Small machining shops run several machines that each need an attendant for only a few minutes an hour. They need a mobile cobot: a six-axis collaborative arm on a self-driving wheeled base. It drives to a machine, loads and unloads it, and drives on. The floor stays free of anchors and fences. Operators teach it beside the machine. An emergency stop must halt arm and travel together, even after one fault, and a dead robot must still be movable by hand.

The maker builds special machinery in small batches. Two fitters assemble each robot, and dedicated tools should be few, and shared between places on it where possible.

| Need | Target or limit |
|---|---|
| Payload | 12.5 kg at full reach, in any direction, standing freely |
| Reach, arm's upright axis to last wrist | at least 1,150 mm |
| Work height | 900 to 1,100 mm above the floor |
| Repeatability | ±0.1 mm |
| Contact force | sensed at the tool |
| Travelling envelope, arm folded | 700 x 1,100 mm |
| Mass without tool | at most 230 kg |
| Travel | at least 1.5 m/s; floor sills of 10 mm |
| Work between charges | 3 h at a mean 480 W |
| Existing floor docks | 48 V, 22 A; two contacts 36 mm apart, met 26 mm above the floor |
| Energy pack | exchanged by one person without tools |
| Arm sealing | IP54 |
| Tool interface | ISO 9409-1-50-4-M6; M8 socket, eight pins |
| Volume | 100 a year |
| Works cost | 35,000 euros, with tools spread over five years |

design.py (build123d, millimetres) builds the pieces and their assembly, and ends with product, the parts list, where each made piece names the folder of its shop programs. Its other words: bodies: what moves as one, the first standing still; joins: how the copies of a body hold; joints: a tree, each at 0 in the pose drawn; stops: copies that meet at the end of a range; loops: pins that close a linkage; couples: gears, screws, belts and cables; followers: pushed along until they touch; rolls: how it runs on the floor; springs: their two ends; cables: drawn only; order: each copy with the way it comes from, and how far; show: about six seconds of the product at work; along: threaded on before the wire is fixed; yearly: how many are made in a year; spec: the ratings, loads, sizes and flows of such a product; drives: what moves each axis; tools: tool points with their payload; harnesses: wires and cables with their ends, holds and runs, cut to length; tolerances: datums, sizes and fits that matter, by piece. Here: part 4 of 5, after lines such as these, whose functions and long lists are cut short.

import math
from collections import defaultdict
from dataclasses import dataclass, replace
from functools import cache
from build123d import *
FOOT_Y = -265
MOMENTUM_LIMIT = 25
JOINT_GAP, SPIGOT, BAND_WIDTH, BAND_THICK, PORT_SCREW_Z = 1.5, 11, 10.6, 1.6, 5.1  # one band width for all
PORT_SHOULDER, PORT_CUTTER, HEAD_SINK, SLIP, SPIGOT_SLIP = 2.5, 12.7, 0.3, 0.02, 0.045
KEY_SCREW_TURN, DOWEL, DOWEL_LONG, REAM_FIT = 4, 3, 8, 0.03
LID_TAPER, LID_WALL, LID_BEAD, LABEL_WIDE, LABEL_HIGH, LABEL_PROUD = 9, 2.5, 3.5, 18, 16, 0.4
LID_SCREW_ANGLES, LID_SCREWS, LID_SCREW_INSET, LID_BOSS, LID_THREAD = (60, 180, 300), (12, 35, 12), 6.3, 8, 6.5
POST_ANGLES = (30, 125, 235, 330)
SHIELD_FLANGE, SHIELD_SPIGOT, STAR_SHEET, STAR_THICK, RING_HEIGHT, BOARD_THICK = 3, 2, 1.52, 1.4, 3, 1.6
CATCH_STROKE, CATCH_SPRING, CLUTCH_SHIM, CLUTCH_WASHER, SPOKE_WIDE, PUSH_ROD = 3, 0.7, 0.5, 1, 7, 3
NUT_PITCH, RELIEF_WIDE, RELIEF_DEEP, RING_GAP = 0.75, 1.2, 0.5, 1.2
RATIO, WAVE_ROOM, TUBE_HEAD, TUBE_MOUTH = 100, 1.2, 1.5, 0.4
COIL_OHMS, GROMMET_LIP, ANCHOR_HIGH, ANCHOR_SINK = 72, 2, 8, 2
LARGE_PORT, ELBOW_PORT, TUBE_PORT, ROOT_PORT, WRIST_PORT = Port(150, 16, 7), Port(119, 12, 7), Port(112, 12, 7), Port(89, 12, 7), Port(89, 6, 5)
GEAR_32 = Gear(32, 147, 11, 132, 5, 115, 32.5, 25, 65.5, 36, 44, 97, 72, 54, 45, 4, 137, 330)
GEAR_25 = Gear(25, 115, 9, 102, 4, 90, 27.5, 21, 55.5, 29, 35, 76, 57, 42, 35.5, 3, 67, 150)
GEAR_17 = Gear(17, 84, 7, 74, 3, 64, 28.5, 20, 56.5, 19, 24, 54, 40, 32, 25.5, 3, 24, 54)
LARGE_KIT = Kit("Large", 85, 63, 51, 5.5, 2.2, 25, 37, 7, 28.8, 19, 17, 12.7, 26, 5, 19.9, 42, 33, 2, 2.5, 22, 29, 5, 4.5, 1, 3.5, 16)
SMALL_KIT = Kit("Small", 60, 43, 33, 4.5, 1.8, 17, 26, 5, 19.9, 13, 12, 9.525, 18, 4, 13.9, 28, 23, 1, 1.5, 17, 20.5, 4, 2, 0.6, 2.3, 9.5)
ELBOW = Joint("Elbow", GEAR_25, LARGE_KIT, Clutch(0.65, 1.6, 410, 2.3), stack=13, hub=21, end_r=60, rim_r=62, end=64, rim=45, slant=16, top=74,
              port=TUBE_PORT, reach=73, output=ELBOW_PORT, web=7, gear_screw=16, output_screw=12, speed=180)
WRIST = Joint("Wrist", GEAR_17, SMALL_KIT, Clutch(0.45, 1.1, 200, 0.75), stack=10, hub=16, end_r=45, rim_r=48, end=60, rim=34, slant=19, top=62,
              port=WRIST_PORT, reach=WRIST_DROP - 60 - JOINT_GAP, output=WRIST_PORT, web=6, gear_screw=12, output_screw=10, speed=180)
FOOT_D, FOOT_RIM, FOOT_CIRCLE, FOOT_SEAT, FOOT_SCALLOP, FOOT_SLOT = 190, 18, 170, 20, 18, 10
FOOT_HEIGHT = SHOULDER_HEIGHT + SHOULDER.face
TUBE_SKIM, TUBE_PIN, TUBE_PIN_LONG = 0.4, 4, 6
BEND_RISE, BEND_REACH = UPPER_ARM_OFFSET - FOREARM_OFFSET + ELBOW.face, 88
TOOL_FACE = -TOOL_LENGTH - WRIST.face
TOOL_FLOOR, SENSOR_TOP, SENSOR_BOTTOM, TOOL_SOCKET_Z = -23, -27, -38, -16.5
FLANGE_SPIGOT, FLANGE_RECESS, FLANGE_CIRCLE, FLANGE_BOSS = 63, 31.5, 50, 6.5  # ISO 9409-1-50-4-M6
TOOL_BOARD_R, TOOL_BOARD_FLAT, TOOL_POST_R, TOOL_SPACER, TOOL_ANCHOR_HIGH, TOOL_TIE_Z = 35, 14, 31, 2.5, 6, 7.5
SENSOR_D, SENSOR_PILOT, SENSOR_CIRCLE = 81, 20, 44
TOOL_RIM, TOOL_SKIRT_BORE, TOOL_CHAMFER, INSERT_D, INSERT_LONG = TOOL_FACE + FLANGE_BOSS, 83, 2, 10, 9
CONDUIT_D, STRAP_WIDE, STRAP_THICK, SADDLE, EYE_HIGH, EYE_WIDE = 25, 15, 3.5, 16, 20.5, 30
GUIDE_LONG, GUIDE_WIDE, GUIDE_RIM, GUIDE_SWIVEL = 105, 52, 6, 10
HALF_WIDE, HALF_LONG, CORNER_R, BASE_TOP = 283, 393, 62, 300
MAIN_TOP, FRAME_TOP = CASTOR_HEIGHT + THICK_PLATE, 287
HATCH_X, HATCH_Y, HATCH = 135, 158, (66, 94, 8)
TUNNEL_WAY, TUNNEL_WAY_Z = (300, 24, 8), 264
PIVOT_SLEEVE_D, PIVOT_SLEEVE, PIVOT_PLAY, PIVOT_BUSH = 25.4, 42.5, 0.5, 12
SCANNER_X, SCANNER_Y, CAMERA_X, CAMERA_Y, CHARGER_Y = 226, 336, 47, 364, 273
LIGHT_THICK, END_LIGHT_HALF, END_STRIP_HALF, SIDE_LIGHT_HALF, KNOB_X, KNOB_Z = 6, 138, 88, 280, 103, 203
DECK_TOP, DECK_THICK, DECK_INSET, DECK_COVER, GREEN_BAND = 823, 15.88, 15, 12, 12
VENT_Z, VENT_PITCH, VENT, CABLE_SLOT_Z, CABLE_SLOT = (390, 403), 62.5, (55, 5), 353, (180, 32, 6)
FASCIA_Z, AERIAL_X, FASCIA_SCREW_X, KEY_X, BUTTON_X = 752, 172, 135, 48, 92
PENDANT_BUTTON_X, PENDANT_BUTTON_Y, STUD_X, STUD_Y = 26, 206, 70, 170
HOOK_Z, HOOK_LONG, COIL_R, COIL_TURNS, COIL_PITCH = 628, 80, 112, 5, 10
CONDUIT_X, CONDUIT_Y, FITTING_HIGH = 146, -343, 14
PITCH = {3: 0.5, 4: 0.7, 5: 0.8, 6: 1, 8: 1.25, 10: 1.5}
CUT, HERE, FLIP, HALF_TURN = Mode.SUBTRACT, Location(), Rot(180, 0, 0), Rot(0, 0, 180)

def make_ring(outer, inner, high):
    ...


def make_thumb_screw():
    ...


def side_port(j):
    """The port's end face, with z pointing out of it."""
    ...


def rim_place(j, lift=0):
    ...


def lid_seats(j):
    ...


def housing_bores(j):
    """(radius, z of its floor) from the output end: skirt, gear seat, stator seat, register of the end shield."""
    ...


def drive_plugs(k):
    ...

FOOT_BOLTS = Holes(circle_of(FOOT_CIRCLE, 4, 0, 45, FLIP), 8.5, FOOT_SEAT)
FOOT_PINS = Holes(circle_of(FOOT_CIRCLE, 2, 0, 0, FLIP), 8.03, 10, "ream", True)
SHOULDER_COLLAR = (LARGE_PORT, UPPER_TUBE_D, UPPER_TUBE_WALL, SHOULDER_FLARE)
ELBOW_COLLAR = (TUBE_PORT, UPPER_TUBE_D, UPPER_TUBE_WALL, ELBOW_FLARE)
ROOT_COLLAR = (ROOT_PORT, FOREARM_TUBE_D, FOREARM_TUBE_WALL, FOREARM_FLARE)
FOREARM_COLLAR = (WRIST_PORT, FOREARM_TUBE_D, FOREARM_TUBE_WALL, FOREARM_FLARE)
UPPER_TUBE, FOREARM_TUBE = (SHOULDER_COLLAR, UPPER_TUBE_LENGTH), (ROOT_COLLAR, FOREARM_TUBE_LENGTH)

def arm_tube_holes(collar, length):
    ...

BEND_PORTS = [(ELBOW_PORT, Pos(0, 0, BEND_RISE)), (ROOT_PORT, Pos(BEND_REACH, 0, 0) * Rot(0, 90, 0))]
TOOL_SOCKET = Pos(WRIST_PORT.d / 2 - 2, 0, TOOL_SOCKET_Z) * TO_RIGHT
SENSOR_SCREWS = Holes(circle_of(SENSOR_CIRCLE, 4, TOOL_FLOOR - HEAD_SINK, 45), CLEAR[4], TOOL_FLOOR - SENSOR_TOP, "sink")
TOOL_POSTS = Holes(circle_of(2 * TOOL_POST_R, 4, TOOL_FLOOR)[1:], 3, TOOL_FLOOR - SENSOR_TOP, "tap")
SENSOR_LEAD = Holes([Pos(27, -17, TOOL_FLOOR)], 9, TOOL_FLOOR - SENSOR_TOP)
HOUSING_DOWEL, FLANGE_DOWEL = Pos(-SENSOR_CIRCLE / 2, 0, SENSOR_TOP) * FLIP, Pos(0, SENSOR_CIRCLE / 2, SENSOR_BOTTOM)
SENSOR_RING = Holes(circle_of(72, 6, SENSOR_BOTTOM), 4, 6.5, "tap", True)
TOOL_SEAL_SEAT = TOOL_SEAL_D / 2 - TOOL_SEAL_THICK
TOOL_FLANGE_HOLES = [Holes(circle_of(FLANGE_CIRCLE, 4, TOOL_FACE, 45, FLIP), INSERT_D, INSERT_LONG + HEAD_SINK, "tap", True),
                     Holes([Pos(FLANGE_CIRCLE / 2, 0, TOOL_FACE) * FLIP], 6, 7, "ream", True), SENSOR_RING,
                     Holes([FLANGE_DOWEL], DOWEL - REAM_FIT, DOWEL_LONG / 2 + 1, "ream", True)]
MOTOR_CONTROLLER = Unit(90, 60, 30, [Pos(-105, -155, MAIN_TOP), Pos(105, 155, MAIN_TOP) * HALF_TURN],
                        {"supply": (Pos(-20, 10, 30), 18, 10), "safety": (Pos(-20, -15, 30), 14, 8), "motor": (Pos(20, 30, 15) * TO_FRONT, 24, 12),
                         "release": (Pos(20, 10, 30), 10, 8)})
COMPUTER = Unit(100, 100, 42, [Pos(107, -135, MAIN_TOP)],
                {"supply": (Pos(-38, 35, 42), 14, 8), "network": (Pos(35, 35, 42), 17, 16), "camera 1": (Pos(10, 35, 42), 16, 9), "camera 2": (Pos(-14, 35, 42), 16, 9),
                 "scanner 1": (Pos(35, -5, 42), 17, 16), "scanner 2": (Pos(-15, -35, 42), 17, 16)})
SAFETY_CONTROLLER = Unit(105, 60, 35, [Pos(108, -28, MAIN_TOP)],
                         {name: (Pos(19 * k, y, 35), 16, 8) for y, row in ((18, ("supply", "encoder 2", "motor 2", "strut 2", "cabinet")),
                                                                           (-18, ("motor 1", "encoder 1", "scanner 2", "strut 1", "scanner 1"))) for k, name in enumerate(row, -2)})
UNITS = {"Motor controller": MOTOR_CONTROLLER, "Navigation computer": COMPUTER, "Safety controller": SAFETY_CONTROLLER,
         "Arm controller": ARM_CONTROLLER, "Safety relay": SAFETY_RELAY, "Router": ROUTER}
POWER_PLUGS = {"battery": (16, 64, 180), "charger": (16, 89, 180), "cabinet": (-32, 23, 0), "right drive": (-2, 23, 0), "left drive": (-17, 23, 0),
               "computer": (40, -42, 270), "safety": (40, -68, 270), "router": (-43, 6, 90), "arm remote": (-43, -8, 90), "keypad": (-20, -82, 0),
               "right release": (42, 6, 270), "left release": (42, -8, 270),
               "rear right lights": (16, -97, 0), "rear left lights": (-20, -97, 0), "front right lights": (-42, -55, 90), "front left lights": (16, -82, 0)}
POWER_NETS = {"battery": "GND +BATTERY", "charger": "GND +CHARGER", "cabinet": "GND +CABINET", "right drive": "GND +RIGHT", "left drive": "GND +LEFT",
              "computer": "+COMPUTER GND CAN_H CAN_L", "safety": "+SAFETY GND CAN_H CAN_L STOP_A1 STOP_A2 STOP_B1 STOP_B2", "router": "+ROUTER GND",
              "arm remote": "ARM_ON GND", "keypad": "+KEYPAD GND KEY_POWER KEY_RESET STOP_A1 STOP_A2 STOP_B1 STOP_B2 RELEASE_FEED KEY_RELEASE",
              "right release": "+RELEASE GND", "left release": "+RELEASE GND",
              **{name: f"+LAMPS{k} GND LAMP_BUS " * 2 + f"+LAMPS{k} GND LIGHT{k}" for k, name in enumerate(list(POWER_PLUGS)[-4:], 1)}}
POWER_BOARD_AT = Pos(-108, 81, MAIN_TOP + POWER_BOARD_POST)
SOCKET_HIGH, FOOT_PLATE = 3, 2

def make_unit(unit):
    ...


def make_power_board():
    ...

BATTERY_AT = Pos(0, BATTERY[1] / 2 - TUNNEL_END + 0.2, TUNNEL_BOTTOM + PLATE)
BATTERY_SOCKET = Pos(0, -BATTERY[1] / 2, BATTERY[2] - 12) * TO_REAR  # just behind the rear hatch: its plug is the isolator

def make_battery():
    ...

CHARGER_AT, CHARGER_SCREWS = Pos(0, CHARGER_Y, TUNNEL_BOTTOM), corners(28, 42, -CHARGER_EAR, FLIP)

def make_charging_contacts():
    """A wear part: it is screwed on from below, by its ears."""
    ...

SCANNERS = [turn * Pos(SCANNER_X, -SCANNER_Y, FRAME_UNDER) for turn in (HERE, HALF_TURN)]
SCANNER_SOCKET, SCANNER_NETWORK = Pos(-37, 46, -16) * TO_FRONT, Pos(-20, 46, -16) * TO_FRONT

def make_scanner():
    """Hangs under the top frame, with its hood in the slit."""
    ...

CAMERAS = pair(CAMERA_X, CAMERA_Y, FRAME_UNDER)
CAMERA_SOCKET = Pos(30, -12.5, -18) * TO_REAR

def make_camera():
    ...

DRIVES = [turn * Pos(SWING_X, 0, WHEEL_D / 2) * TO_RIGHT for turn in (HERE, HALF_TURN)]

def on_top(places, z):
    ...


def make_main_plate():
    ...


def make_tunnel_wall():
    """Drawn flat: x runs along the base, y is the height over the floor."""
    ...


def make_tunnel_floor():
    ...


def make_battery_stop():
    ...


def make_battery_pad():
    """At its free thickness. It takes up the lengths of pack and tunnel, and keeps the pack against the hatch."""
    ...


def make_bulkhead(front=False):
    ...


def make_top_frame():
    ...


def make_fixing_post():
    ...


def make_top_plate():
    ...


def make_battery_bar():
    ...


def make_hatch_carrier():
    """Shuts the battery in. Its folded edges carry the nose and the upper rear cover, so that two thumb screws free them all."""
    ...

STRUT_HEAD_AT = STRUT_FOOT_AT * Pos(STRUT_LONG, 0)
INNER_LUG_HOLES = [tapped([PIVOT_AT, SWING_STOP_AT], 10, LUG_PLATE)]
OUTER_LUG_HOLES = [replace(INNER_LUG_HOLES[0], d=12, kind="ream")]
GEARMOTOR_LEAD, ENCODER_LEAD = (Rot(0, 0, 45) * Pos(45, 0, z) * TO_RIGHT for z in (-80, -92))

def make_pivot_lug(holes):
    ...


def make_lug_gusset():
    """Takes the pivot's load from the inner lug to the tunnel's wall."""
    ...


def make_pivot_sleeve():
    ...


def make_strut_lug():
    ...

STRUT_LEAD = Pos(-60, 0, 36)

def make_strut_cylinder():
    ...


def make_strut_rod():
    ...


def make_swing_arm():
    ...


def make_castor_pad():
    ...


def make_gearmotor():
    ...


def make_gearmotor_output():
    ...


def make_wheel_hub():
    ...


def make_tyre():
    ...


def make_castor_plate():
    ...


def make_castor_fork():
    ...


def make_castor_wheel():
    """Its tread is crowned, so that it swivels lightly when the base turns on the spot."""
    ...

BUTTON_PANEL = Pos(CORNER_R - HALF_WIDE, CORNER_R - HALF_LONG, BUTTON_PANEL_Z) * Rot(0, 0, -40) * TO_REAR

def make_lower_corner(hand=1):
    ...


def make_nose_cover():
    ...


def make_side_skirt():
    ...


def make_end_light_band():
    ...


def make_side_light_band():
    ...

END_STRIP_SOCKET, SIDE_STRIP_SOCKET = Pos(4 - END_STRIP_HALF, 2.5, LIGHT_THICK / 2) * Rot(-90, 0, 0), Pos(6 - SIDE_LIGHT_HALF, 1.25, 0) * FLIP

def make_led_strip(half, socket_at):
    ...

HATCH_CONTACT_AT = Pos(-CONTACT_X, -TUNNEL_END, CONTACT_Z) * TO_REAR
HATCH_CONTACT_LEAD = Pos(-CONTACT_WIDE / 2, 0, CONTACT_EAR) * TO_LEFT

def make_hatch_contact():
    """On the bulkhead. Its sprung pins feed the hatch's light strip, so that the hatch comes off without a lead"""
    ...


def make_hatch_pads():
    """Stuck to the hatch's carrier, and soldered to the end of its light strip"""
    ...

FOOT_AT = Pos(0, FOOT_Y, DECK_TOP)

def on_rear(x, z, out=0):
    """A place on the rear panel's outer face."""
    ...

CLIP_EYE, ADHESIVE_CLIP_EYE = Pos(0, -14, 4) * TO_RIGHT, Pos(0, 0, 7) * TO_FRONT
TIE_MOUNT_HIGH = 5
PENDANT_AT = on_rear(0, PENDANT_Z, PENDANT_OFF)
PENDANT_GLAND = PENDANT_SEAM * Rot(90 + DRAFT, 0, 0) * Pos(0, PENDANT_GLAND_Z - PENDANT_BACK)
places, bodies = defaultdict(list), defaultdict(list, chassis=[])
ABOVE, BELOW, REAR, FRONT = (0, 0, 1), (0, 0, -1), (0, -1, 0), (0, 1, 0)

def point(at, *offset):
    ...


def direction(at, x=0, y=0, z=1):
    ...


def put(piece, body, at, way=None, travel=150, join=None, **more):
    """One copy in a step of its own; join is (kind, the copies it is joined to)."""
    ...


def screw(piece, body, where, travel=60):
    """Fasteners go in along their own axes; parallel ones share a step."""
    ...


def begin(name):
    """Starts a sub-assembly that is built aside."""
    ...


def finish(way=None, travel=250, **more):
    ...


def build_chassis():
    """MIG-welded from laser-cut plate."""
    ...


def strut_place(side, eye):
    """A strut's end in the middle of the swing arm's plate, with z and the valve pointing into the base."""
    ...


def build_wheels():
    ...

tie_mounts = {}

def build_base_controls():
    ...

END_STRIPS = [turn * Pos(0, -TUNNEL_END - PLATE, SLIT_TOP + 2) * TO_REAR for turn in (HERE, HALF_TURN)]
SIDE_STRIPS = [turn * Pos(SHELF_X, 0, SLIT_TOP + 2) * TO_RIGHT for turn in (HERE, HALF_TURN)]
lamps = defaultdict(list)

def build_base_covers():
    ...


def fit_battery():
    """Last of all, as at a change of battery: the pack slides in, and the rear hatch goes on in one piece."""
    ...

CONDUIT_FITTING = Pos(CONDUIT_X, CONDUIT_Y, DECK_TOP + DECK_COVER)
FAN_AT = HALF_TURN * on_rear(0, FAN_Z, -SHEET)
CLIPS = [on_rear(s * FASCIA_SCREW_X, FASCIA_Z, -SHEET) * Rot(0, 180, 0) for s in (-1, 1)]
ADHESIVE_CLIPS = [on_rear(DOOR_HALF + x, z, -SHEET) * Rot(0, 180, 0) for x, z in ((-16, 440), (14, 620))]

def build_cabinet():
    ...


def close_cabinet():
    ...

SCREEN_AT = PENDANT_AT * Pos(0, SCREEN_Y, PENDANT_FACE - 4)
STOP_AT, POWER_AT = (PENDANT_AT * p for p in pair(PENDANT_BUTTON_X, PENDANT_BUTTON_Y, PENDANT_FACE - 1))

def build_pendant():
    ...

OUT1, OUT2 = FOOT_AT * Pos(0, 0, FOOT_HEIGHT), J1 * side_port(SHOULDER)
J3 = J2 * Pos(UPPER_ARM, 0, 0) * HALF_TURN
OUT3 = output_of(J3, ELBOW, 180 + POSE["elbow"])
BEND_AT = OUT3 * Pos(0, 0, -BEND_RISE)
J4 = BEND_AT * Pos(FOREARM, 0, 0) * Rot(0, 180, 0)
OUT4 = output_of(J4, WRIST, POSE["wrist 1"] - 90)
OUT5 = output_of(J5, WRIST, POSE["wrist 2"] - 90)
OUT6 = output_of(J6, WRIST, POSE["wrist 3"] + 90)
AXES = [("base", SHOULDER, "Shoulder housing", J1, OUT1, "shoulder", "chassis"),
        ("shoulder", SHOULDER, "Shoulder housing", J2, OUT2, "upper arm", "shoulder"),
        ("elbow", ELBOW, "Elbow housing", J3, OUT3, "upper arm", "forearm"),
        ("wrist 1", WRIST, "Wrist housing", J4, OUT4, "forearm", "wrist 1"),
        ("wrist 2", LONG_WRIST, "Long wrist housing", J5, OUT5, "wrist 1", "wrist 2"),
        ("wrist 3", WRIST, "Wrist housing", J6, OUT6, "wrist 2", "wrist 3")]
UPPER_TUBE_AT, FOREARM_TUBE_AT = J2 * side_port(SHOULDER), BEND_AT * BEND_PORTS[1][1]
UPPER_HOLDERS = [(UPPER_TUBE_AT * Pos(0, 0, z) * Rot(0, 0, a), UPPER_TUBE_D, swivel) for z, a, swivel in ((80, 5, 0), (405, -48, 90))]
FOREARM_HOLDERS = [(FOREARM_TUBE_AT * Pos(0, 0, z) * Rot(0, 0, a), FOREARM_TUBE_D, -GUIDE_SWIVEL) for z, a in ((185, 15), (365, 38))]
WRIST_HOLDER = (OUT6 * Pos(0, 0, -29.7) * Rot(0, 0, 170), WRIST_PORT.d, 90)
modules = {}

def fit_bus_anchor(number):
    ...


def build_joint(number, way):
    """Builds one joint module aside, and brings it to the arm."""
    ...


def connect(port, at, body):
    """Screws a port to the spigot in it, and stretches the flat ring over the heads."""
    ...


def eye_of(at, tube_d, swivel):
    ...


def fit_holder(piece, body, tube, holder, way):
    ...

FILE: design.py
def build_tube(name, first, last, at, far, sizes, holders):
    begin(name)
    collar, start = put(first, name, at), at * Pos(0, 0, sizes[0][-1])
    tube = put(f"{name.capitalize()} tube", name, start, direction(at), join=("glue", collar))
    for holder in holders:
        fit_holder(f"{name.capitalize()} conduit holder", name, tube, holder, direction(at))
    collars = collar, put(last, name, far, direction(at), join=("glue", tube))
    for hole, pinned in zip(arm_tube_holes(*sizes)[0].at, collars):
        put("Dowel 4x6", name, start * hole * Pos(0, 0, -TUBE_PIN_LONG - 0.1), direction(start * hole), 30, join=("press", pinned))
    finish(direction(at), 60)


TOOL_BOARD_AT = OUT6 * Pos(0, 0, TOOL_FLOOR + TOOL_SPACER)
TOOL_ANCHOR_AT = TOOL_BOARD_AT * Pos(0, 0, BOARD_THICK) * Rot(0, 0, 90)


def build_tool_end():
    begin("tool end")
    flange, half_in = put("Tool flange", "wrist 3", OUT6), Pos(0, 0, -DOWEL_LONG / 2)
    screw("Thread insert M6", "wrist 3", [OUT6 * p * Pos(0, 0, -HEAD_SINK) for p in TOOL_FLANGE_HOLES[0].at])
    put("Dowel 3x8", "wrist 3", OUT6 * FLANGE_DOWEL * half_in, direction(OUT6), join=("press", flange))
    put("Force torque sensor", "wrist 3", OUT6, direction(OUT6))
    screw("Cap screw M4x10, thread lock", "wrist 3", [OUT6 * p * Pos(0, 0, 5) for p in SENSOR_RING.at])
    housing = put("Tool housing", "wrist 3", OUT6, direction(OUT6))
    put("Dowel 3x8", "wrist 3", OUT6 * HOUSING_DOWEL * half_in, direction(OUT6), join=("press", housing))
    screw("Countersunk screw M4x10, thread lock", "wrist 3", [OUT6 * p for p in SENSOR_SCREWS.at])
    put("Tool seal", "wrist 3", OUT6 * Pos(0, 0, TOOL_RIM), direction(OUT6, z=-1), 30, join=("glue", flange))
    put("Tool socket", "wrist 3", OUT6 * TOOL_SOCKET, direction(OUT6 * TOOL_SOCKET), join=("press", housing))
    screw("Board spacer", "wrist 3", [OUT6 * p for p in TOOL_POSTS.at])
    put("Tool board", "wrist 3", TOOL_BOARD_AT, direction(OUT6))
    screw("Button screw M3x8", "wrist 3", [OUT6 * p * Pos(0, 0, TOOL_SPACER + BOARD_THICK) for p in TOOL_POSTS.at[1:]])
    put("Tool bus anchor", "wrist 3", TOOL_ANCHOR_AT, direction(OUT6))
    screw("Button screw M3x12", "wrist 3", [TOOL_ANCHOR_AT * Pos(TOOL_POST_R, 0, TOOL_ANCHOR_HIGH - ANCHOR_SINK)])
    finish(direction(OUT6, z=-1), 60)


def build_arm():
    for at in FOOT_PINS.at:
        put("Foot pin", "chassis", FOOT_AT * Pos(at.position) * Pos(0, 0, -12), ABOVE, join=("press", "Deck-1"))
    put("Foot", "chassis", FOOT_AT, ABOVE)
    screw("Cap screw M8x35", "chassis", [FOOT_AT * p for p in on_top(FOOT_BOLTS.at, FOOT_SEAT)])
    build_joint(0, ABOVE)
    connect(LARGE_PORT, OUT1, "chassis")
    build_joint(1, direction(OUT2))
    connect(LARGE_PORT, OUT2, "shoulder")
    build_tube("upper arm", "Shoulder collar", "Elbow collar", UPPER_TUBE_AT, J3 * side_port(ELBOW), UPPER_TUBE, UPPER_HOLDERS)
    connect(LARGE_PORT, UPPER_TUBE_AT, "upper arm")
    build_joint(2, direction(UPPER_TUBE_AT))
    connect(TUBE_PORT, J3 * side_port(ELBOW), "upper arm")
    put("Elbow bend", "forearm", BEND_AT, direction(OUT3, z=-1))
    connect(ELBOW_PORT, OUT3, "forearm")
    build_tube("forearm", "Forearm root collar", "Forearm collar", FOREARM_TUBE_AT, J4 * side_port(WRIST), FOREARM_TUBE, FOREARM_HOLDERS)
    connect(ROOT_PORT, FOREARM_TUBE_AT, "forearm")
    build_joint(3, direction(FOREARM_TUBE_AT))
    connect(WRIST_PORT, J4 * side_port(WRIST), "forearm")
    build_joint(4, direction(OUT4, z=-1))
    connect(WRIST_PORT, OUT4, "wrist 1")
    build_joint(5, direction(OUT5, z=-1))
    connect(WRIST_PORT, OUT5, "wrist 2")
    build_tool_end()
    connect(WRIST_PORT, OUT6, "wrist 3")
    fit_bus_anchor(5)
    fit_holder("Wrist conduit holder", "wrist 3", "Tool housing-1", WRIST_HOLDER, direction(OUT6, z=-1))


def close_lids():
    for _, j, _, at, _, body, _ in AXES:
        put(f"{j.name} lid gasket", body, at * rim_place(j), direction(at), 60)
        put(f"{j.name} lid", body, at, direction(at), 60)
        for long, seat in zip(LID_SCREWS, lid_seats(j)):
            screw(f"Button screw M3x{long}", body, [at * seat * Pos(0, 0, long - LID_THREAD)])


build_chassis()
build_wheels()
build_base_controls()
build_base_covers()
build_cabinet()
build_arm()
build_pendant()
close_lids()
close_cabinet()
fit_battery()


# ---------------------------------------------------------------- wiring
# Rails
#   48 V, 22 A: battery, through the power board's 30 A fuse, shunt and main transistor. The power key fills the rail through 10 ohm while every load is
#   held off, the arm controller by its remote input. The transistor then closes, and the converters and the arm controller start.
#   Fused at 15 A each, for 9 A: the two wheel controllers and the cabinet. The arm is parked while the base drives, and the base while the arm works.
#   48 V, 22 A: charging contacts, through their own 30 A fuse and two transistors back to back; from 10 to 90 % in 75 minutes.
#   Should the contacts stay live off the dock, the main transistor opens. Battery or dock feeds the board's controller. The five blade fuses lie under the left hatch.
#   48 V, 7.5 A (13 A peak): the arm controller's contactors feed the arm's bus, which runs from drive board to drive board and on to the tool board.
#   It is fused at 10 A where it enters the base joint, and for its thinner wire at 6.3 A where it leaves the elbow and at 5 A where it leaves a wrist.
#   24 V, 5 A: power board, for the computer (fuse 2 A) and the safety controller with scanners and struts (2.5 A).
#   24 V, 5 A: a second converter, for each corner's lights (1 A each), the router and the keypad (0.5 A each).
#   24 V, 1 A: a third converter ahead of the main transistor, started by the keypad's release switch, frees the wheels' brakes while the robot is off.
#   24 V, 2 A: arm controller, for pendant, safety relay, fan, deck light and panel. 24 V, 2 A: tool board, for the force sensor and the tool socket (fuse 2.5 A).
#   12 V and 3.3 V: each drive board, for its gate drivers, controller and encoders. Its brake solenoid gets 48 V for 50 ms, and then 15 % of the time.
# Drivers and inputs
#   Each joint's motor, encoders and brake: its drive board (J3 by the motor leads, J4 by the encoder lead, the solenoid soldered under it).
#   Each wheel's motor, encoder and brake: its motor controller, by the motor leads. Cameras: computer. Fan: arm controller.
#   Each wheel's safety encoder and each strut's valve: the safety controller, by their own leads. It picks the scanners' field set by speed and direction.
#   Scanners: stop signals to the safety controller, scans to the computer by Ethernet. Lamps and their proximity sensors: power board, by a LIN bus.
# Stops, on two channels
#   The pendant's button reaches the arm controller by the pendant lead, the base's the safety controller by the keypad lead and the power board.
#   The safety relay joins the two, so that either opens the arm's contactors, takes the torque off the wheels and locks the bogies.
harnesses = []
CUT_LENGTHS = {  # from end or hold to the next
    "Bus to base": [365, 140, 175, 42], "Bus to shoulder": [75, 80, 175, 42], "Bus to elbow": [75, 605, 70], "Bus to wrist 1": [37, 145, 615, 50],
    "Bus to wrist 2": [26, 130, 55, 50], "Bus to wrist 3": [26, 130, 45, 50], "Bus to tool": [26, 133, 11], "Base motor leads": [107],
    "Base encoder lead": [33], "Shoulder motor leads": [107], "Shoulder encoder lead": [33], "Elbow motor leads": [97], "Elbow encoder lead": [33],
    "Wrist 1 motor leads": [76], "Wrist 1 encoder lead": [30], "Wrist 2 motor leads": [76], "Wrist 2 encoder lead": [30], "Wrist 3 motor leads": [76],
    "Wrist 3 encoder lead": [30], "Force sensor lead": [22], "Tool socket leads": [23], "Battery lead": [130, 125, 165, 116, 105], "Charger lead": [67, 260],
    "Left drive supply": [320], "Left drive control": [140, 190], "Left motor leads": [115], "Right drive supply": [160, 180],
    "Right drive control": [135, 150], "Right motor leads": [115], "Left brake release": [300], "Left safety encoder lead": [130, 200],
    "Left strut lead": [175, 280], "Right brake release": [145, 155], "Right safety encoder lead": [185], "Right strut lead": [200, 60, 105],
    "Computer supply": [160, 170], "Safety controller supply": [140, 120], "Scanner 1 cable": [210, 77], "Scanner 2 cable": [150, 365, 77],
    "Scanner 1 network": [130, 77], "Scanner 2 network": [125, 470, 77], "Camera 1 cable": [495], "Camera 2 cable": [388, 80],
    "Rear right lights": [180, 315, 140, 130, 100], "Rear left lights": [305, 140, 130, 125], "Front right lights": [285, 140, 130, 100],
    "Front left lights": [200, 320, 140, 130, 135], "Keypad lead": [350, 110], "Cabinet supply": [295], "Arm remote": [325], "Router supply": [445],
    "Base stop loop": [550], "Arm stop loop": [155], "Base network": [530], "Arm network": [140], "Aerial 1 lead": [240, 640], "Aerial 2 lead": [240, 610],
    "Panel leads": [420, 145, 140], "Deck light lead": [95, 410], "Fan lead": [240, 470], "Stop button leads": [90], "Power button leads": [85],
    "Pendant lead": [91, 3800, 205, 525]}
SLEEVE = "marked by a coloured sleeve"
COLOURS = "white brown green yellow grey pink blue violet orange".split()


def socket(on, by, at, out=SOCKET_HIGH, **more):
    return {"on": on, "by": by, "at": point(at, 0, 0, out), "out": direction(at), "row": direction(at, 1, 0, 0), **more}


def lead(on, at, **more):
    return socket(on, "lead", at, 0, **more)


def unit_socket(piece, name, by, copy=1, **more):
    unit = UNITS[piece]
    return socket(f"{piece}-{copy}", by, unit.at[copy - 1] * unit.sockets[name][0], **more)


def header(board, number, **more):
    return {"board": board, "ref": f"J{number}", **more}


def power_header(name, **more):
    return header("Power board-1", list(POWER_PLUGS).index(name) + 1, keyed=SLEEVE, **more)


def over_power(name, z):
    x, y, _ = point(POWER_BOARD_AT, *POWER_PLUGS[name][:2], 0)
    return [x, y, z]


def tie(name, bundle):
    mount, at = tie_mounts[name]
    return {"tie": mount, "at": point(at, 0, 0, TIE_MOUNT_HIGH + bundle / 2), "along": direction(at, 0, 1, 0)}


def clip(by, at):
    return {"by": by, "at": point(at), "along": direction(at)}


def cores(nets, amps):
    """(net, pin, colour, amps) in the order of the pins; signals carry next to nothing."""
    signals = iter(COLOURS)
    return [(net, str(k), "black" if net == "GND" else "red" if net[0] == "+" else next(signals), amps if net == "GND" or net[0] == "+" or "MOTOR" in net else 0.05)
            for k, net in enumerate(nets.split(), 1)]


def wires(nets, size, amps, signal_size=None, first=0, to="b"):
    return {"wires": [[net, f"a.{first + int(k)}", f"{to}.{k}", f"{size if load == amps else signal_size or size} {colour}", load] for net, k, colour, load in cores(nets, amps)]}


def cable(kind, d, amps, nets=""):
    inside = {"cores": [[net, k, k, colour, load] for net, k, colour, load in cores(nets, amps)]} if nets else {"amps": amps}
    return {"cables": [{"kind": kind, "d": d, "from": "a", "to": "b", **inside}]}


def harness(name, after, start, branches, conductors, cover=None):
    """branches: lists of points and holds that close with an end. The first leaves the start, the others its last hold."""
    ends, holds, runs, lengths = {"a": start}, {}, [], iter(CUT_LENGTHS.get(name, ()))
    for letter, (*way, end) in zip("bcd", branches):
        run = [list(holds)[-1] if holds else "a", next(lengths, 0)]
        for stop in way:
            if isinstance(stop, dict):
                holds[f"hold {len(holds) + 1}"] = stop
                run += [list(holds)[-1], next(lengths, 0)]
            else:
                run.append(list(stop))
        ends[letter] = end
        runs.append({"via": run + [letter], **({"cover": cover} if cover else {})})
    harnesses.append({"name": name, "after": after, "ends": ends, "holds": holds, "runs": runs, **conductors})


# The bus twists with each joint, along the wire tube from its grommet to its anchor: 2,200 degrees a metre in the shoulder, 3,100 in a wrist.
# Its fine-stranded wires are laid up round a twisted data pair. Its plugs pass the tubes and the boards' notches, so a joint comes off by unplugging.
# Each link: amps, size of the supply wires, of the data pair, and wires to a pole.
BUS_LINKS = [(7.5, 20, 26, 2), (7.5, 20, 26, 2), (7, 20, 26, 2), (5.7, 20, 22, 1), (4.1, 24, 26, 1), (2.6, 24, 26, 1), (1.2, 24, 26, 1)]
BUS_FEEDS = {"base": "+48V>+TUBE", "shoulder": "+48V>+TUBE", "elbow": "+48V"}  # a fuse stands between these two nets


def bus_wires(feed, amps, supply, data, parallel):
    nets = f"{feed} " * parallel + "GND " * parallel + "BUS_A BUS_B"
    return wires(nets, f"AWG{supply} PTFE flex", amps / parallel, f"AWG{data} PTFE flex twisted pair")


def board_heights(j):
    """The drive board's top, and the crown of the wires that arch over it."""
    top = j.deck + j.kit.board_z + BOARD_THICK
    return top, min(top + 30, j.top - LID_WALL - 4)


def down_the_tube(number):
    name, j, _, at, *_ = AXES[number]
    (top, crown), (x, y), anchor, grommet = board_heights(j), drive_plugs(j.kit)["tube"], modules[name]["anchor"], modules[name].get("grommet")
    tied = {"tie": anchor, "at": point(at, 0, 0, top + j.kit.anchor_z), "along": direction(at), "after": anchor}
    mouth = at * Pos(0, 0, j.face - j.web - TUBE_HEAD - GROMMET_LIP / 2)
    return [point(at, x / 2, y / 2, crown), tied, clip(grommet, mouth) | {"after": grommet} if grommet else point(mouth, 0, 0, 6)]


def out_of_the_port(number):
    """From the plug over the board's edge, and down along a standoff. The tie is looped round that before the board covers it."""
    name, j, _, at, *_ = AXES[number]
    (top, crown), x, edge, post = board_heights(j), drive_plugs(j.kit)["port"][0], j.kit.board_r + 2.6, at * Rot(0, 0, POST_ANGLES[0])
    held = {"tie": modules[name]["post"], "at": point(post, edge, 0, j.deck + SHIELD_FLANGE + j.kit.post / 2), "along": direction(at), "after": modules[name]["head"]}
    return [point(at * Rot(0, 0, POST_ANGLES[0] / 2), (x + edge) / 2, 0, crown), held, point(post, edge + 1, -6, 12), point(at, j.reach - SPIGOT + 2, 2, 0)]


def wire_arm():
    boards = [module["board"] for module in modules.values()]
    threaded = {"fitted_in_place": True}
    docked = [{"after": f"@{name} joint"} for name in modules]
    riser = [(0, FOOT_Y + 90, 590), (0, FOOT_Y - 14, 720), tie("bus", 4) | docked[0], (0, FOOT_Y - 6, DECK_TOP)]
    tool_tie = {"tie": "Tool bus anchor-1", "at": point(TOOL_ANCHOR_AT, 0, 0, TOOL_TIE_Z), "along": direction(OUT6), "after": "Tool bus anchor-1"}
    # A link is fitted to its module on the bench. Its other end is plugged when the module has been docked.
    links = [("@base board", unit_socket("Arm controller", "arm", "Mini-Fit 2x3", **docked[0]), riser + down_the_tube(0)[::-1], header(boards[0], 1)),
             ("@shoulder board", header(boards[0], 2, **docked[1]), out_of_the_port(0) + down_the_tube(1)[::-1], header(boards[1], 1)),
             ("@elbow joint", header(boards[1], 2), out_of_the_port(1) + out_of_the_port(2)[::-1], header(boards[2], 2)),
             ("@elbow board", header(boards[2], 1), down_the_tube(2) + [point(BEND_AT, 25, 0, 20), point(FOREARM_TUBE_AT)] + out_of_the_port(3)[::-1], header(boards[3], 2, **docked[3])),
             *[(f"@{AXES[k][0]} board", header(boards[k], 1), down_the_tube(k) + out_of_the_port(k + 1)[::-1], header(boards[k + 1], 2, **docked[k + 1])) for k in (3, 4)],
             ("Tool board-1", header(boards[5], 1, after="@tool end"), down_the_tube(5) + [tool_tie], header("Tool board-1", 1))]
    for name, (after, start, way, end), sizes in zip([*modules, "tool"], links, BUS_LINKS):
        harness(f"Bus to {name}", after, start, [way + [end]], bus_wires(BUS_FEEDS.get(name, "+TUBE>+48V"), *sizes), "twisted")
    for (name, j, _, at, *_), module in zip(AXES, modules.values()):
        k, (top, crown), plugs = j.kit, board_heights(j), drive_plugs(j.kit)
        winding = lead(module["stator"], at * Pos(-k.lead_r - 0.9, 0, j.stack_z + j.stack + k.winding) * Rot(0, 0, 90))
        way = [point(at, -k.lead_r - 1, 0, top + 4), point(at, -k.lead_r / 2, 0.7 * plugs["motor"][1], crown), header(module["board"], 3, **threaded)]
        harness(f"{name.capitalize()} motor leads", f"@{name} board", winding, [way], wires("MOTOR_U MOTOR_V MOTOR_W", *(("AWG16 PTFE", 8) if k is LARGE_KIT else ("AWG22 PTFE", 3))))
        head = lead(module["head"], at * Pos(0, k.board_r - 4, j.deck + k.head_top))
        way = [point(at, 0, k.board_r - 9, top + 13), header(module["board"], 4)]
        harness(f"{name.capitalize()} encoder lead", f"@{name} board", head, [way], wires("+3V3 GND ENC_SCK ENC_MISO ENC_MOSI ENC_CS", "AWG30 PTFE", 0.06))
    sensor = lead("Force torque sensor-1", OUT6 * SENSOR_LEAD.at[0] * Pos(0, 0, SENSOR_BOTTOM + 5 - TOOL_FLOOR) * Rot(0, 0, 90))
    harness("Force sensor lead", "Tool board-1", sensor, [[header("Tool board-1", 2)]], wires("+24V GND BUS_A BUS_B", "AWG28 PTFE", 0.06))
    harness("Tool socket leads", "Tool board-1", lead("Tool socket-1", OUT6 * TOOL_SOCKET * Pos(0, 0, -5.5) * FLIP, pitch=0.9),
            [[header("Tool board-1", 3, **threaded)]], wires("TOOL_A TOOL_B IN1 IN0 +24V_TOOL OUT1 OUT0 GND", "AWG26 PTFE", 2))

def wire_base():
    laid, window = "Depth camera-2", TUNNEL_WAY_Z
    way = [over_power("battery", 222), tie("battery", 8), tie("battery, middle", 8), (-58, -105, 256), (-42, -128, 265), tie("battery, tunnel", 8), tie("battery, rear", 8), (0, -345, 270), (0, -362, 252)]
    harness("Battery lead", laid, power_header("battery"), [[*way, socket("Battery-1", "XT60", BATTERY_AT * BATTERY_SOCKET, after="Battery-1")]],
            wires(POWER_NETS["battery"], "AWG12 silicone", 22))
    harness("Charger lead", laid, power_header("charger"), [[tie("charger", 8), (-35, 272, 212), (0, CHARGER_Y, 140),
                                                           lead("Charging contacts-1", CHARGER_AT * Pos(0, 0, 10))]], wires(POWER_NETS["charger"], "AWG12 silicone", 22))
    for copy, side, turn, drive, supply, control in ((1, "left", HALF_TURN, 2, [(-140, 30, 245), (-128, -100, 245)], [tie("left control", 4.5), (-110, -150, 255)]),
                                                     (2, "right", HERE, 1, [tie("right drive", 6.5), (105, 140, 255)], [tie("right control", 4.5), (100, 155, 240)])):
        name = f"{side} drive"
        harness(f"{side.capitalize()} drive supply", laid, power_header(name), [[over_power(name, 220), *supply, unit_socket("Motor controller", "supply", "XT30", copy, keyed=SLEEVE)]],
                wires(POWER_NETS[name], "AWG16 silicone", 9))
        harness(f"{side.capitalize()} drive control", laid, unit_socket("Safety controller", f"motor {copy}", "Micro-Fit 2x3", keyed=SLEEVE),
                [[*control, unit_socket("Motor controller", "safety", "Micro-Fit 2x3", copy)]], wires("+24V GND CAN_H CAN_L STO_A STO_B", "AWG24", 0.3), "twisted")
        harness(f"{side.capitalize()} motor leads", laid, lead(f"Wheel gearmotor-{drive}", DRIVES[drive - 1] * GEARMOTOR_LEAD, pitch=1.3),
                [[point(turn, 80, 62, MAIN_TOP), unit_socket("Motor controller", "motor", "Mini-Fit 2x5", copy)]],
                wires("MOTOR_U MOTOR_V MOTOR_W BRAKE_PLUS BRAKE_MINUS ENC_PLUS ENC_MINUS ENC_A ENC_B", "AWG16 silicone", 9, "AWG24 silicone"), "braid")
    for copy, side, drive, release, encoder, strut in (
            (1, "left", 2, [(-120, 20, 215), (-112, -100, 225)], [tie("left encoder", 5), (-68, -42, MAIN_TOP)], [tie("left strut", 3), (-68, -80, MAIN_TOP), (-95, -85, 115)]),
            (2, "right", 1, [tie("right release", 3), (80, 130, 245)], [(78, 16, 245), (68, 42, MAIN_TOP)], [(112, 20, 228), (92, 56, MAIN_TOP), tie("right strut, front", 3), tie("right strut", 3)])):
        name, s = f"{side} release", 3 - 2 * drive
        harness(f"{side.capitalize()} brake release", laid, power_header(name), [[over_power(name, 205), *release, unit_socket("Motor controller", "release", "Micro-Fit 2x1", copy, keyed=SLEEVE)]],
                wires(POWER_NETS[name], "AWG22", 0.42), "twisted")
        harness(f"{side.capitalize()} safety encoder lead", laid, unit_socket("Safety controller", f"encoder {copy}", "Micro-Fit 2x3", keyed=SLEEVE),
                [[*encoder, lead(f"Wheel gearmotor-{drive}", DRIVES[drive - 1] * ENCODER_LEAD)]], cable("6x0.14 screened cable", 5, 0.06, "+5V GND SIN_P SIN_N COS_P COS_N"))
        harness(f"{side.capitalize()} strut lead", laid, unit_socket("Safety controller", f"strut {copy}", "Micro-Fit 2x1", keyed=SLEEVE),
                [[*strut, lead(f"Bogie strut-{drive}", strut_place(s, STRUT_HEAD_AT) * STRUT_LEAD)]], wires("+VALVE GND", "AWG24 flex", 0.21), "braid")
    harness("Computer supply", laid, power_header("computer"), [[over_power("computer", 225), (-58, 25, window), tie("computer", 4), (60, -35, window), unit_socket("Navigation computer", "supply", "Micro-Fit 2x2")]],
            wires(POWER_NETS["computer"], "AWG22", 1.3), "twisted")
    harness("Safety controller supply", laid, power_header("safety"), [[over_power("safety", 225), tie("safety", 6), unit_socket("Safety controller", "supply", "Micro-Fit 2x4")]],
            wires(POWER_NETS["safety"], "AWG22", 1.7, "AWG24"), "braid")
    for k, way in enumerate(([(150, -70, 250), tie("scanner 1", 5.5)],
                             [tie("scanner 2 across", 5.5), (-160, 50, 270), tie("scanner 2", 5.5)]), 1):
        harness(f"Scanner {k} cable", laid, unit_socket("Safety controller", f"scanner {k}", "Micro-Fit 2x5", keyed=SLEEVE),
                [[*way, lead(f"Safety laser scanner-{k}", SCANNERS[k - 1] * SCANNER_SOCKET * Pos(0, 0, SOCKET_HIGH))]],
                cable("10x0.14 cable", 5.4, 0.2, "+24V GND OSSD_A OSSD_B FIELD_A1 FIELD_A2 FIELD_B1 FIELD_B2 FIELD_C1 FIELD_C2"))
    for k, way in enumerate(([], [tie("network 2 across", 6), (-190, 20, 262)]), 1):
        harness(f"Scanner {k} network", laid, unit_socket("Navigation computer", f"scanner {k}", "RJ45", keyed=SLEEVE),
                [[*way, tie(f"network {k}", 6), lead(f"Safety laser scanner-{k}", SCANNERS[k - 1] * SCANNER_NETWORK * Pos(0, 0, SOCKET_HIGH))]], cable("Cat6", 5.5, 0.05))
    for k, way in enumerate(([(105, -50, 280), (62, 70, 284), (40, 105, 260), (-10, 200, 262)], [(85, -50, 280), (75, 100, 284), tie("camera", 4.5)]), 1):
        harness(f"Camera {k} cable", laid, unit_socket("Navigation computer", f"camera {k}", "USB-A"), [[*way, socket(f"Depth camera-{k}", "USB-C", CAMERAS[k - 1] * CAMERA_SOCKET, 0)]],
                cable("USB cable", 4, 0.7))
    for end, s, copy in (("rear", 1, 1), ("front", -1, 2)):
        turn = HERE if s > 0 else HALF_TURN
        for hand, h in (("right", 1), ("left", -1)):
            name = f"{end} {hand} lights"
            (end_lamp, end_at), (side_lamp, side_at) = ((lamp, at * Pos(0, 0, -10) * FLIP) for lamp, at in lamps[end, hand])
            across = [(-70, 25 - 40 * s, 255), tie(f"{name} across", 6), (150, -120 * s, 262)] if s * h > 0 else [(-162, 20 - 100 * s, 250)]
            trunk = [over_power(name, 215), *across, tie(("lights", s * h, -s), 6)]
            strip = ([point(turn, 172, -282, 240), socket(f"Side LED strip-{copy}", "JST PH 3", SIDE_STRIPS[copy - 1] * SIDE_STRIP_SOCKET, keyed=SLEEVE)] if h > 0 else
                     [(-125, -314, 243), lead("Hatch contact-1", HATCH_CONTACT_AT * HATCH_CONTACT_LEAD)] if end == "rear" else
                     [(100, 312, 252), socket("End LED strip-1", "JST PH 3", END_STRIPS[1] * END_STRIP_SOCKET, keyed=SLEEVE)])
            nets = POWER_NETS[name].split()
            harness(name.capitalize(), "Upper front cover-1", power_header(name),
                    [trunk + [socket(end_lamp, "JST PH 3", end_at, 0)], [point(turn, h * 205, -272, 250), socket(side_lamp, "JST PH 3", side_at, 0)], strip],
                    {"wires": [wire for k, to in enumerate("bcd") for wire in wires(" ".join(nets[3 * k:3 * k + 3]), "AWG24", 0.2, first=3 * k, to=to)["wires"]]}, "braid")
    harness("Keypad lead", "Upper front cover-1", power_header("keypad"),
            [[over_power("keypad", 220), (-175, -30, 252), tie("keypad", 6), socket("Button panel-1", "JST PHD 2x5", BUTTON_PANEL * Pos(0, 0, 44) * FLIP, 0)]],
            wires(POWER_NETS["keypad"], "AWG24", 0.1), "braid")


def wire_cabinet():
    """What comes up from the base is plugged there before the covers and the top plate go on, and waits in the hatches."""
    early, laid, arm = "Depth camera-2", "Router-1", "Arm controller"
    harness("Cabinet supply", early, power_header("cabinet"), [[(-HATCH_X, HATCH_Y - 38, BASE_TOP), (-HATCH_X, 90, 385), unit_socket(arm, "supply", "XT60", after=laid)]],
            wires(POWER_NETS["cabinet"], "AWG16 silicone", 9))
    harness("Arm remote", early, power_header("arm remote"), [[(-HATCH_X - 24, HATCH_Y - 36, BASE_TOP), (-168, 90, 385), unit_socket(arm, "remote", "Micro-Fit 2x1", keyed=SLEEVE, after=laid)]],
            wires(POWER_NETS["arm remote"], "AWG24", 0.05), "twisted")
    harness("Router supply", early, power_header("router"),
            [[(-HATCH_X - 24, HATCH_Y - 20, BASE_TOP), (-70, 215, 400), (10, 205, 400), unit_socket("Router", "supply", "Micro-Fit 2x1", keyed=SLEEVE, after=laid)]],
            wires(POWER_NETS["router"], "AWG22", 0.2), "twisted")
    stop_loop = "+24V GND STOP_IN_A STOP_IN_B STOP_OUT_A STOP_OUT_B"
    harness("Base stop loop", early, unit_socket("Safety controller", "cabinet", "Micro-Fit 2x3", keyed=SLEEVE),
            [[(150, 30, 245), (150, HATCH_Y - 20, BASE_TOP - 10), (100, 165, 440), (0, 185, 450), unit_socket("Safety relay", "base", "Micro-Fit 2x3", keyed=SLEEVE, after=laid)]],
            wires(stop_loop, "AWG24", 0.1), "yellow sleeve")
    harness("Arm stop loop", laid, unit_socket(arm, "safety", "Micro-Fit 2x3"), [[(-30, 90, 425), unit_socket("Safety relay", "arm", "Micro-Fit 2x3", keyed=SLEEVE)]],
            wires(stop_loop, "AWG24", 0.1), "yellow sleeve")
    harness("Base network", early, unit_socket("Navigation computer", "network", "RJ45", keyed=SLEEVE),
            [[(140, -50, 268), (128, 110, 262), (122, HATCH_Y + 25, BASE_TOP + 10), (95, 195, 410), unit_socket("Router", "base", "RJ45", after=laid)]], cable("Cat6", 5.5, 0.05))
    harness("Arm network", laid, unit_socket(arm, "network", "RJ45"), [[(36, 85, 412), unit_socket("Router", "arm", "RJ45")]], cable("Cat6", 5.5, 0.05))
    for k, s in ((1, -1), (2, 1)):
        way = [tie(f"aerial {k}", 3), (s * 100, 60, 650), (40 + 14 * s, 150, 480)]
        harness(f"Aerial {k} lead", "@rear panel", lead(f"Aerial-{k}", on_rear(s * AERIAL_X, FASCIA_Z, -10) * FLIP), [[*way, unit_socket("Router", f"aerial {k}", "SMA")]], cable("coax", 2.8, 0.05))
    left, right = (clip(f"Cable clip-{k}", at * CLIP_EYE) for k, at in enumerate(CLIPS, 1))
    switches = [[(x + 35, -325 - k * 12, FASCIA_Z - 6), lead(f"{piece}-1", on_rear(x, FASCIA_Z, -22) * FLIP)] for k, (piece, x) in enumerate((("Green button", BUTTON_X), ("Key switch", KEY_X)))]
    harness("Panel leads", "@rear panel", unit_socket(arm, "panel", "Micro-Fit 2x3"), [[(120, -220, 570), (158, -365, 700), right, *switches[0]], switches[1]],
            {"wires": wires("+24V GND RESET LAMP", "AWG24", 0.06)["wires"] + wires("MODE_A MODE_B", "AWG24", 0.06, first=4, to="c")["wires"]}, "ties")
    harness("Deck light lead", "@rear panel", lead("Deck LED strip-1", Pos(-100, DECK_INSET - 2 - HALF_LONG, DECK_TOP - 11) * FLIP * Rot(-15, 0, 0)),
            [[left, (-160, -365, 700), (-170, -220, 570), unit_socket(arm, "light", "JST XH 3")]], wires("+24V GND LIGHT", "AWG22", 0.5), "sleeve")
    harness("Fan lead", "@front panel", lead("Filter fan-1", FAN_AT * Pos(60, -45, -15) * Rot(0, 90, 0)),
            [[tie("fan", 3), (-170, 130, 500), (-90, -10, 510), unit_socket(arm, "fan", "JST XH 2")]], wires("+24V GND", "AWG24", 0.13), "twisted")
    controller = SCREEN_AT * Pos(0, 0, -20)
    for name, piece, at, x, nets in (("Stop button leads", "Emergency stop button-1", STOP_AT * Pos(0, 0, -20), -1, "STOP_A1 STOP_A2 STOP_B1 STOP_B2"),
                                     ("Power button leads", "Power button-1", POWER_AT * Pos(0, 0, -22), 1, "POWER_A POWER_B LAMP GND")):
        plug = socket("Touch screen-1", f"JST PH {len(nets.split())}", controller * Pos(x * PENDANT_BUTTON_X, 35) * FLIP, 0, keyed=SLEEVE)
        harness(name, "Panel nut M16-4", lead(piece, at * FLIP), [[point(PENDANT_AT, x * PENDANT_BUTTON_X, 172, 10), plug]], wires(nets, "AWG26", 0.06))
    # Of the pendant's 4.5 m of lead, 3.3 hang in a coil on the hook inside the door, and come out through the door's slot. The clips hold what follows.
    coil = [point(on_rear(0, HOOK_Z + 7 - COIL_R, COIL_PITCH * (k / 12 - COIL_TURNS) - 14) * Rot(0, 0, 30 * k), COIL_R, 0, 0) for k in range(12 * COIL_TURNS - 2)]
    way = [clip("Pendant gland-1", PENDANT_AT * PENDANT_GLAND * Pos(0, 0, 6)), point(on_rear(12, CABLE_SLOT_Z + 25, 28)), point(on_rear(42, CABLE_SLOT_Z - 5)),
           point(on_rear(90, CABLE_SLOT_Z + 40, -55)), *coil, point(on_rear(140, CABLE_SLOT_Z + 25, -14)),
           *[clip(f"Adhesive clip-{k}", at * ADHESIVE_CLIP_EYE) for k, at in enumerate(ADHESIVE_CLIPS, 1)],
           (200, -320, 690), (130, -270, 520), (65, -255, 385)]
    harness("Pendant lead", "@pendant", socket("Touch screen-1", "JST PH 10", controller * Pos(0, -20, 5) * Rot(90, 0, 0), 0, after="@pendant back", fitted_in_place=True),
            [[*way, unit_socket(arm, "pendant", "M12 12")]], cable("10x0.25 robot cable", 7, 0.5, "+24V GND STOP_A1 STOP_A2 STOP_B1 STOP_B2 LINK_P LINK_N POWER_A POWER_B"))


wire_arm()
wire_base()
wire_cabinet()

# The dress conduit is empty, ready for a tool's lines. It loops round the shoulder, arches over the elbow, and ends at the tool.
# Its slack is less than the joints' whole turns need: for those it is drawn out of its eyes. It has no corrugation
SHOULDER_LOOP = [("chassis", (225, -305, 952), (1, 0.3, 0)), ("shoulder", (288, -365, 938), (0, -1, 0)), ("shoulder", (170, -395, 982), (-1, 0.45, 0.4))]
UPPER_ARM_BOW = [("upper arm", (158, -170, 1410), (0.25, 0.1, 1))]
ELBOW_ARCH = [("upper arm", (82, -480, 1512), (-0.2, -0.6, 0.8)), ("forearm", (20, -435, 1610), (-0.5, 1, 0.1))]
WRIST_LOOP = [("forearm", (-95, 120, 1465), (0.7, 0.7, 0.1)), ("wrist 1", (70, 232, 1400), (0.7, 0.1, -0.7))]


def through_eye(body, holder, sense=1, along=0):
    eye = eye_of(*holder)
    return body, point(eye, 0, along, EYE_HIGH), direction(eye, 0, sense, 0)


CONDUIT_WAY = [("chassis", point(CONDUIT_FITTING, 0, 0, FITTING_HIGH), ABOVE), *SHOULDER_LOOP, through_eye("upper arm", UPPER_HOLDERS[0]), *UPPER_ARM_BOW,
               through_eye("upper arm", UPPER_HOLDERS[1], -1), *ELBOW_ARCH, *[through_eye("forearm", FOREARM_HOLDERS[0], along=y) for y in (0, GUIDE_LONG - EYE_WIDE)],
               through_eye("forearm", FOREARM_HOLDERS[1]), *WRIST_LOOP, through_eye("wrist 3", WRIST_HOLDER)]
conduit = [{"d": CONDUIT_D, "finish": "black plastic", "through": [[body, list(at), list(way)] for body, at, way in CONDUIT_WAY]}]
# ---------------------------------------------------------------- finishes and bought units
GREY_PAINT, BLACK_PAINT, ARM_GREY, LID_BLUE = "#737577 paint", "#232325 paint", "#a29f9d paint", "#a9c9ee plastic"
BRIGHT, BLUE_LIGHT, COVER_GREY = "aluminium", "#2aa4ff plastic", "#737577 plastic"
REDUCER_32, REDUCER_25, REDUCER_17 = (f"hollow-shaft strain wave reducer with crossed roller bearing, size {g.size}, {RATIO} to 1, {g.rated} N m rated, {g.peak} peak"
                                     for g in (GEAR_32, GEAR_25, GEAR_17))
SHOULDER_MOTOR = "frameless torque motor 85 x 30, bore 51, 3.1 N m, 48 V"
ELBOW_MOTOR = "frameless torque motor 85 x 13, bore 51, 1.4 N m, 48 V"
WRIST_MOTOR = "frameless torque motor 60 x 10, bore 33, 0.5 N m, 48 V"
GEARMOTOR = "brushless servo gear motor 48 V 400 W, 16 to 1, 18 N m, with encoder, sin/cos safety encoder and 24 V 10 W power-off brake"
STRUT = "hydraulic locking damper with fork ends, 135 between eyes, stroke 20, holds 3 kN, normally closed valve 24 V 5 W"
SOLENOID = f"push solenoid for board mounting, {COIL_OHMS} ohm, stroke {CATCH_STROKE}, 0.8 N on a 50 ms pulse of 48 V 32 W, holds at 0.7 W"
CONTROL_BOX = f"caseless DC arm controller 48 V with computer, remote on, contactors, brake resistor and safety board, momentum limit set to {MOMENTUM_LIMIT} kg m/s"
CASTOR = "plate swivel castor for guided vehicles, wheel 125 x 37 of crowned polyurethane, 155 high, 200 kg"
KEYPAD = "sealed keypad with power, reset and stop buttons and brake release switch, 24 V"
BEARING_6701 = "thin-section ball bearing 6701 ZZ, 12 x 18 x 4"
HINGE = "weld-on cabinet hinge 34, pin 3"
LOCK = "quarter-turn panel cam lock 19, cam 41"


def disc_spring(j):
    return f"disc spring {j.kit.washer_d} for a shaft of {j.kit.journal}, {j.clutch.thick} thick, {j.clutch.free} high, {j.clutch.newtons} N at {j.kit.spring_high}"


def made(folder, material, finish, **more):
    return {"folder": folder, "material": material, "finish": finish, **more}


def clutch_thread(k, male, start=0):
    return [{"male": male, "d": k.nut_thread, "pitch": NUT_PITCH, "from": [0, 0, round(start + RELIEF_WIDE * male, 2)], "to": [0, 0, round(start + k.nut_high, 2)]}]


def fit(d, z, size, at=HERE):
    return {"at": point(at, d / 2, 0, z), "size": size}


def level(r, z, within=0.05):
    return {"at": point(HERE, r, 0, z), "place": within}


def port_fit(port, at=HERE):
    return fit(2 * port.bore, 1.5 - SPIGOT, "H7", at)


def close_fits():
    """Each piece's seating face as (radius, z), and its fits; the first of them centres it. Press seats stay tight in any H7 bore.
    With the reducer's 0.2, the lengths along a joint add up to 0.5 either way, against 1.2 at the wave spring and between the encoder rings."""
    tight, ring_seat = [0, 0.016], [-0.008, 0.008]
    fits = {"Foot": ((FOOT_CIRCLE / 2 - 8, 0), [port_fit(LARGE_PORT, Pos(0, 0, FOOT_HEIGHT))]),
            "Elbow bend": ((ELBOW_PORT.bore + 2, BEND_RISE), [port_fit(*port) for port in BEND_PORTS]),
            "Tool housing": ((WRIST_PORT.bore + 2, 0), [port_fit(WRIST_PORT), fit(SENSOR_PILOT, SENSOR_TOP + 1, "H7"), fit(TOOL_SKIRT_BORE, TOOL_RIM + 2, "H8")]),
            "Tool flange": ((SENSOR_PILOT, SENSOR_BOTTOM), [fit(SENSOR_PILOT - 2 * SLIP, SENSOR_BOTTOM + 1, "h7"), fit(FLANGE_RECESS, TOOL_FACE + 3, "H7"),
                                                           fit(FLANGE_SPIGOT, TOOL_FACE + 3, "h8"), fit(2 * TOOL_SEAL_SEAT, TOOL_RIM + 2, "h8")])}
    for name, (port, *_) in (("Shoulder", SHOULDER_COLLAR), ("Elbow", ELBOW_COLLAR), ("Forearm root", ROOT_COLLAR), ("Forearm", FOREARM_COLLAR)):
        fits[f"{name} collar"] = (port.bore + 2, 0), [fit(2 * (port.bore - SPIGOT_SLIP), -1.5, "h7")]
    for k in (LARGE_KIT, SMALL_KIT):
        fits[f"{k.name} clutch nut"] = (k.ring_bore / 2, 0), [fit(k.ring_bore + 0.03, k.nut_flange + 1, tight), level(k.ring_d / 2 - 1, k.nut_flange)]
        fits[f"{k.name} brake star"] = (k.washer_d / 2, 0), [level(k.washer_d / 2, STAR_THICK, 0.02)]
        fits[f"{k.name} end shield"] = (k.post_r, 0), [fit(2 * (k.register - SLIP), -1, "h7"), fit(k.bearing_d, 2, "H7"), level(k.bearing_d / 2 - 1, -WAVE_ROOM),
                                                      level(k.post_r, SHIELD_FLANGE)]
    for _, j, housing, *_ in AXES:
        k, g, journal, ring = j.kit, j.gear, j.deck - j.input_z, j.deck - j.face + j.kit.output_ring_z
        _, gear_seat, stator_seat, _ = housing_bores(j)
        fits[housing] = (g.flange_circle / 2, j.seat), [*(fit(2 * r, z - 1, "H7") for r, z in (gear_seat, stator_seat, (k.register, j.deck))),
                                                       port_fit(j.port, side_port(j)), level(k.post_r, j.deck)]
        fits[f"{j.name} rotor shaft"] = (g.input_d / 2 - 0.5, 0), [
            fit(g.input_d + 2 * SLIP, -2, "H7"), fit(k.journal + 0.01, journal + 2, ring_seat), fit(k.tube_bearing_d - 0.01, 2, ring_seat),
            fit(k.rotor_bore - 2 * SLIP, j.hub / 2, "h8"), level(k.journal / 2 + 0.6, journal, 0.03), level(k.journal / 2 - 0.4, j.nut_seat, 0.03)]
        fits[f"{j.name} wire tube"] = (k.tube_seat / 2 + 0.5, -j.web), [
            fit(k.tube_seat + 2 * SLIP, -j.web / 2, tight), fit(k.tube_d - 0.03, j.input_z - j.face + 2, [0, 0.018]), fit(k.output_ring_bore + 0.03, ring + 1, tight),
            level(k.output_ring_bore / 2 + 0.2, ring)]
        fits[f"{j.name} output flange"] = (k.tube_seat, 0), [
            fit(g.output_d + 2 * SLIP, 1, "H7"), fit(2 * (j.output.bore - SPIGOT_SLIP), -1.5, "h7"), fit(k.tube_seat, -j.web / 2, "H7"), level(k.tube_seat, -j.web)]
    return {piece: {"general": "ISO 2768-mK", "datums": [point(HERE, r, 0, z)] + [f["at"] for f in features[:1] if "size" in f], "features": features}
            for piece, ((r, z), features) in fits.items()}


def bought(name, material, finish, grams, tapped_holes=None, male=None, pitch=None, **more):
    threads = [{"male": False, "d": tapped_holes.d, "pitch": pitch or PITCH[tapped_holes.d], "from": point(p), "to": point(p, 0, 0, -tapped_holes.depth)}
               for p in (tapped_holes.at if tapped_holes else [])]
    if male:
        threads.append({"male": True, "d": male[0], "pitch": pitch or PITCH[male[0]], "from": [0, 0, 0], "to": [0, 0, -male[1]]})
    return {"bought": name, "material": material, "finish": finish, "grams": grams, **({"threads": threads} if threads else {}), **more}


def copies(piece, shape):
    return [at * shape for at in places[piece]]


if __name__ == "__main__":
    assembly = Compound(children=[
        *copies("Tunnel floor", make_tunnel_floor()),  # Tunnel floor
        *copies("Battery stop", make_battery_stop()),  # Battery stop
        *copies("Tunnel wall", make_tunnel_wall()),  # Tunnel wall
        *copies("Main plate", make_main_plate()),  # Main plate
        *copies("Bulkhead", make_bulkhead()),  # Bulkhead
        *copies("Front bulkhead", make_bulkhead(front=True)),  # Front bulkhead
        *copies("Fixing post", make_fixing_post()),  # Fixing post
        *copies("Top frame", make_top_frame()),  # Top frame
        *copies("Swing arm", make_swing_arm()),  # Swing arm
        *copies("Castor pad", make_castor_pad()),  # Castor pad
        *copies("Pivot sleeve", make_pivot_sleeve()),  # Pivot sleeve
        *copies("Battery bar", make_battery_bar()),  # Battery bar
        *copies("Hatch carrier", make_hatch_carrier()),  # Hatch carrier
        *copies("Battery pad", make_battery_pad()),  # Battery pad
        *copies("Inner pivot lug", make_pivot_lug(INNER_LUG_HOLES)),  # Inner pivot lug
        *copies("Outer pivot lug", make_pivot_lug(OUTER_LUG_HOLES)),  # Outer pivot lug
        *copies("Lug gusset", make_lug_gusset()),  # Lug gusset
        *copies("Strut lug", make_strut_lug()),  # Strut lug
        *copies("Top plate", make_top_plate()),  # Top plate
        *copies("Wheel hub", make_wheel_hub()),  # Wheel hub
        *copies("Pivot bush", make_ring(16.05, 12.03, PIVOT_BUSH)),  # Pivot bush
        *copies("Bogie strut", make_strut_cylinder()),  # Bogie strut
        *copies("Bogie strut rod", make_strut_rod()),  # Bogie strut rod
        *copies("Wheel gearmotor", make_gearmotor()),  # Wheel gearmotor
        *copies("Wheel gearmotor output", make_gearmotor_output()),  # Wheel gearmotor output
        *copies("Tyre", make_tyre()),  # Tyre
        *copies("Castor plate", make_castor_plate()),  # Castor plate
        *copies("Castor fork", make_castor_fork()),  # Castor fork
        *copies("Castor wheel", make_castor_wheel()),  # Castor wheel
        *copies("Motor controller", make_unit(MOTOR_CONTROLLER)),  # Motor controller
        *copies("Navigation computer", make_unit(COMPUTER)),  # Navigation computer
        *copies("Safety controller", make_unit(SAFETY_CONTROLLER)),  # Safety controller
        *copies("Power board", make_power_board()),  # Power board
        *copies("Charging contacts", make_charging_contacts()),  # Charging contacts
        *copies("Safety laser scanner", make_scanner()),  # Safety laser scanner
        *copies("Depth camera", make_camera()),  # Depth camera
        *copies("Battery", make_battery()),  # Battery
        *copies("End light band", make_end_light_band()),  # End light band
        *copies("Side light band", make_side_light_band()),  # Side light band
        *copies("End LED strip", make_led_strip(END_STRIP_HALF, END_STRIP_SOCKET)),  # End LED strip
        *copies("Side LED strip", make_led_strip(SIDE_LIGHT_HALF, SIDE_STRIP_SOCKET)),  # Side LED strip
        *copies("Hatch contact", make_hatch_contact()),  # Hatch contact
        *copies("Hatch contact pads", make_hatch_pads()),  # Hatch contact pads
        *copies("Thumb screw", make_thumb_screw()),  # Thumb screw
        *copies("Nose cover", make_nose_cover()),  # Nose cover
        *copies("Side skirt", make_side_skirt()),  # Side skirt
        *copies("Lower corner cover right", make_lower_corner(1)),  # Lower corner cover right
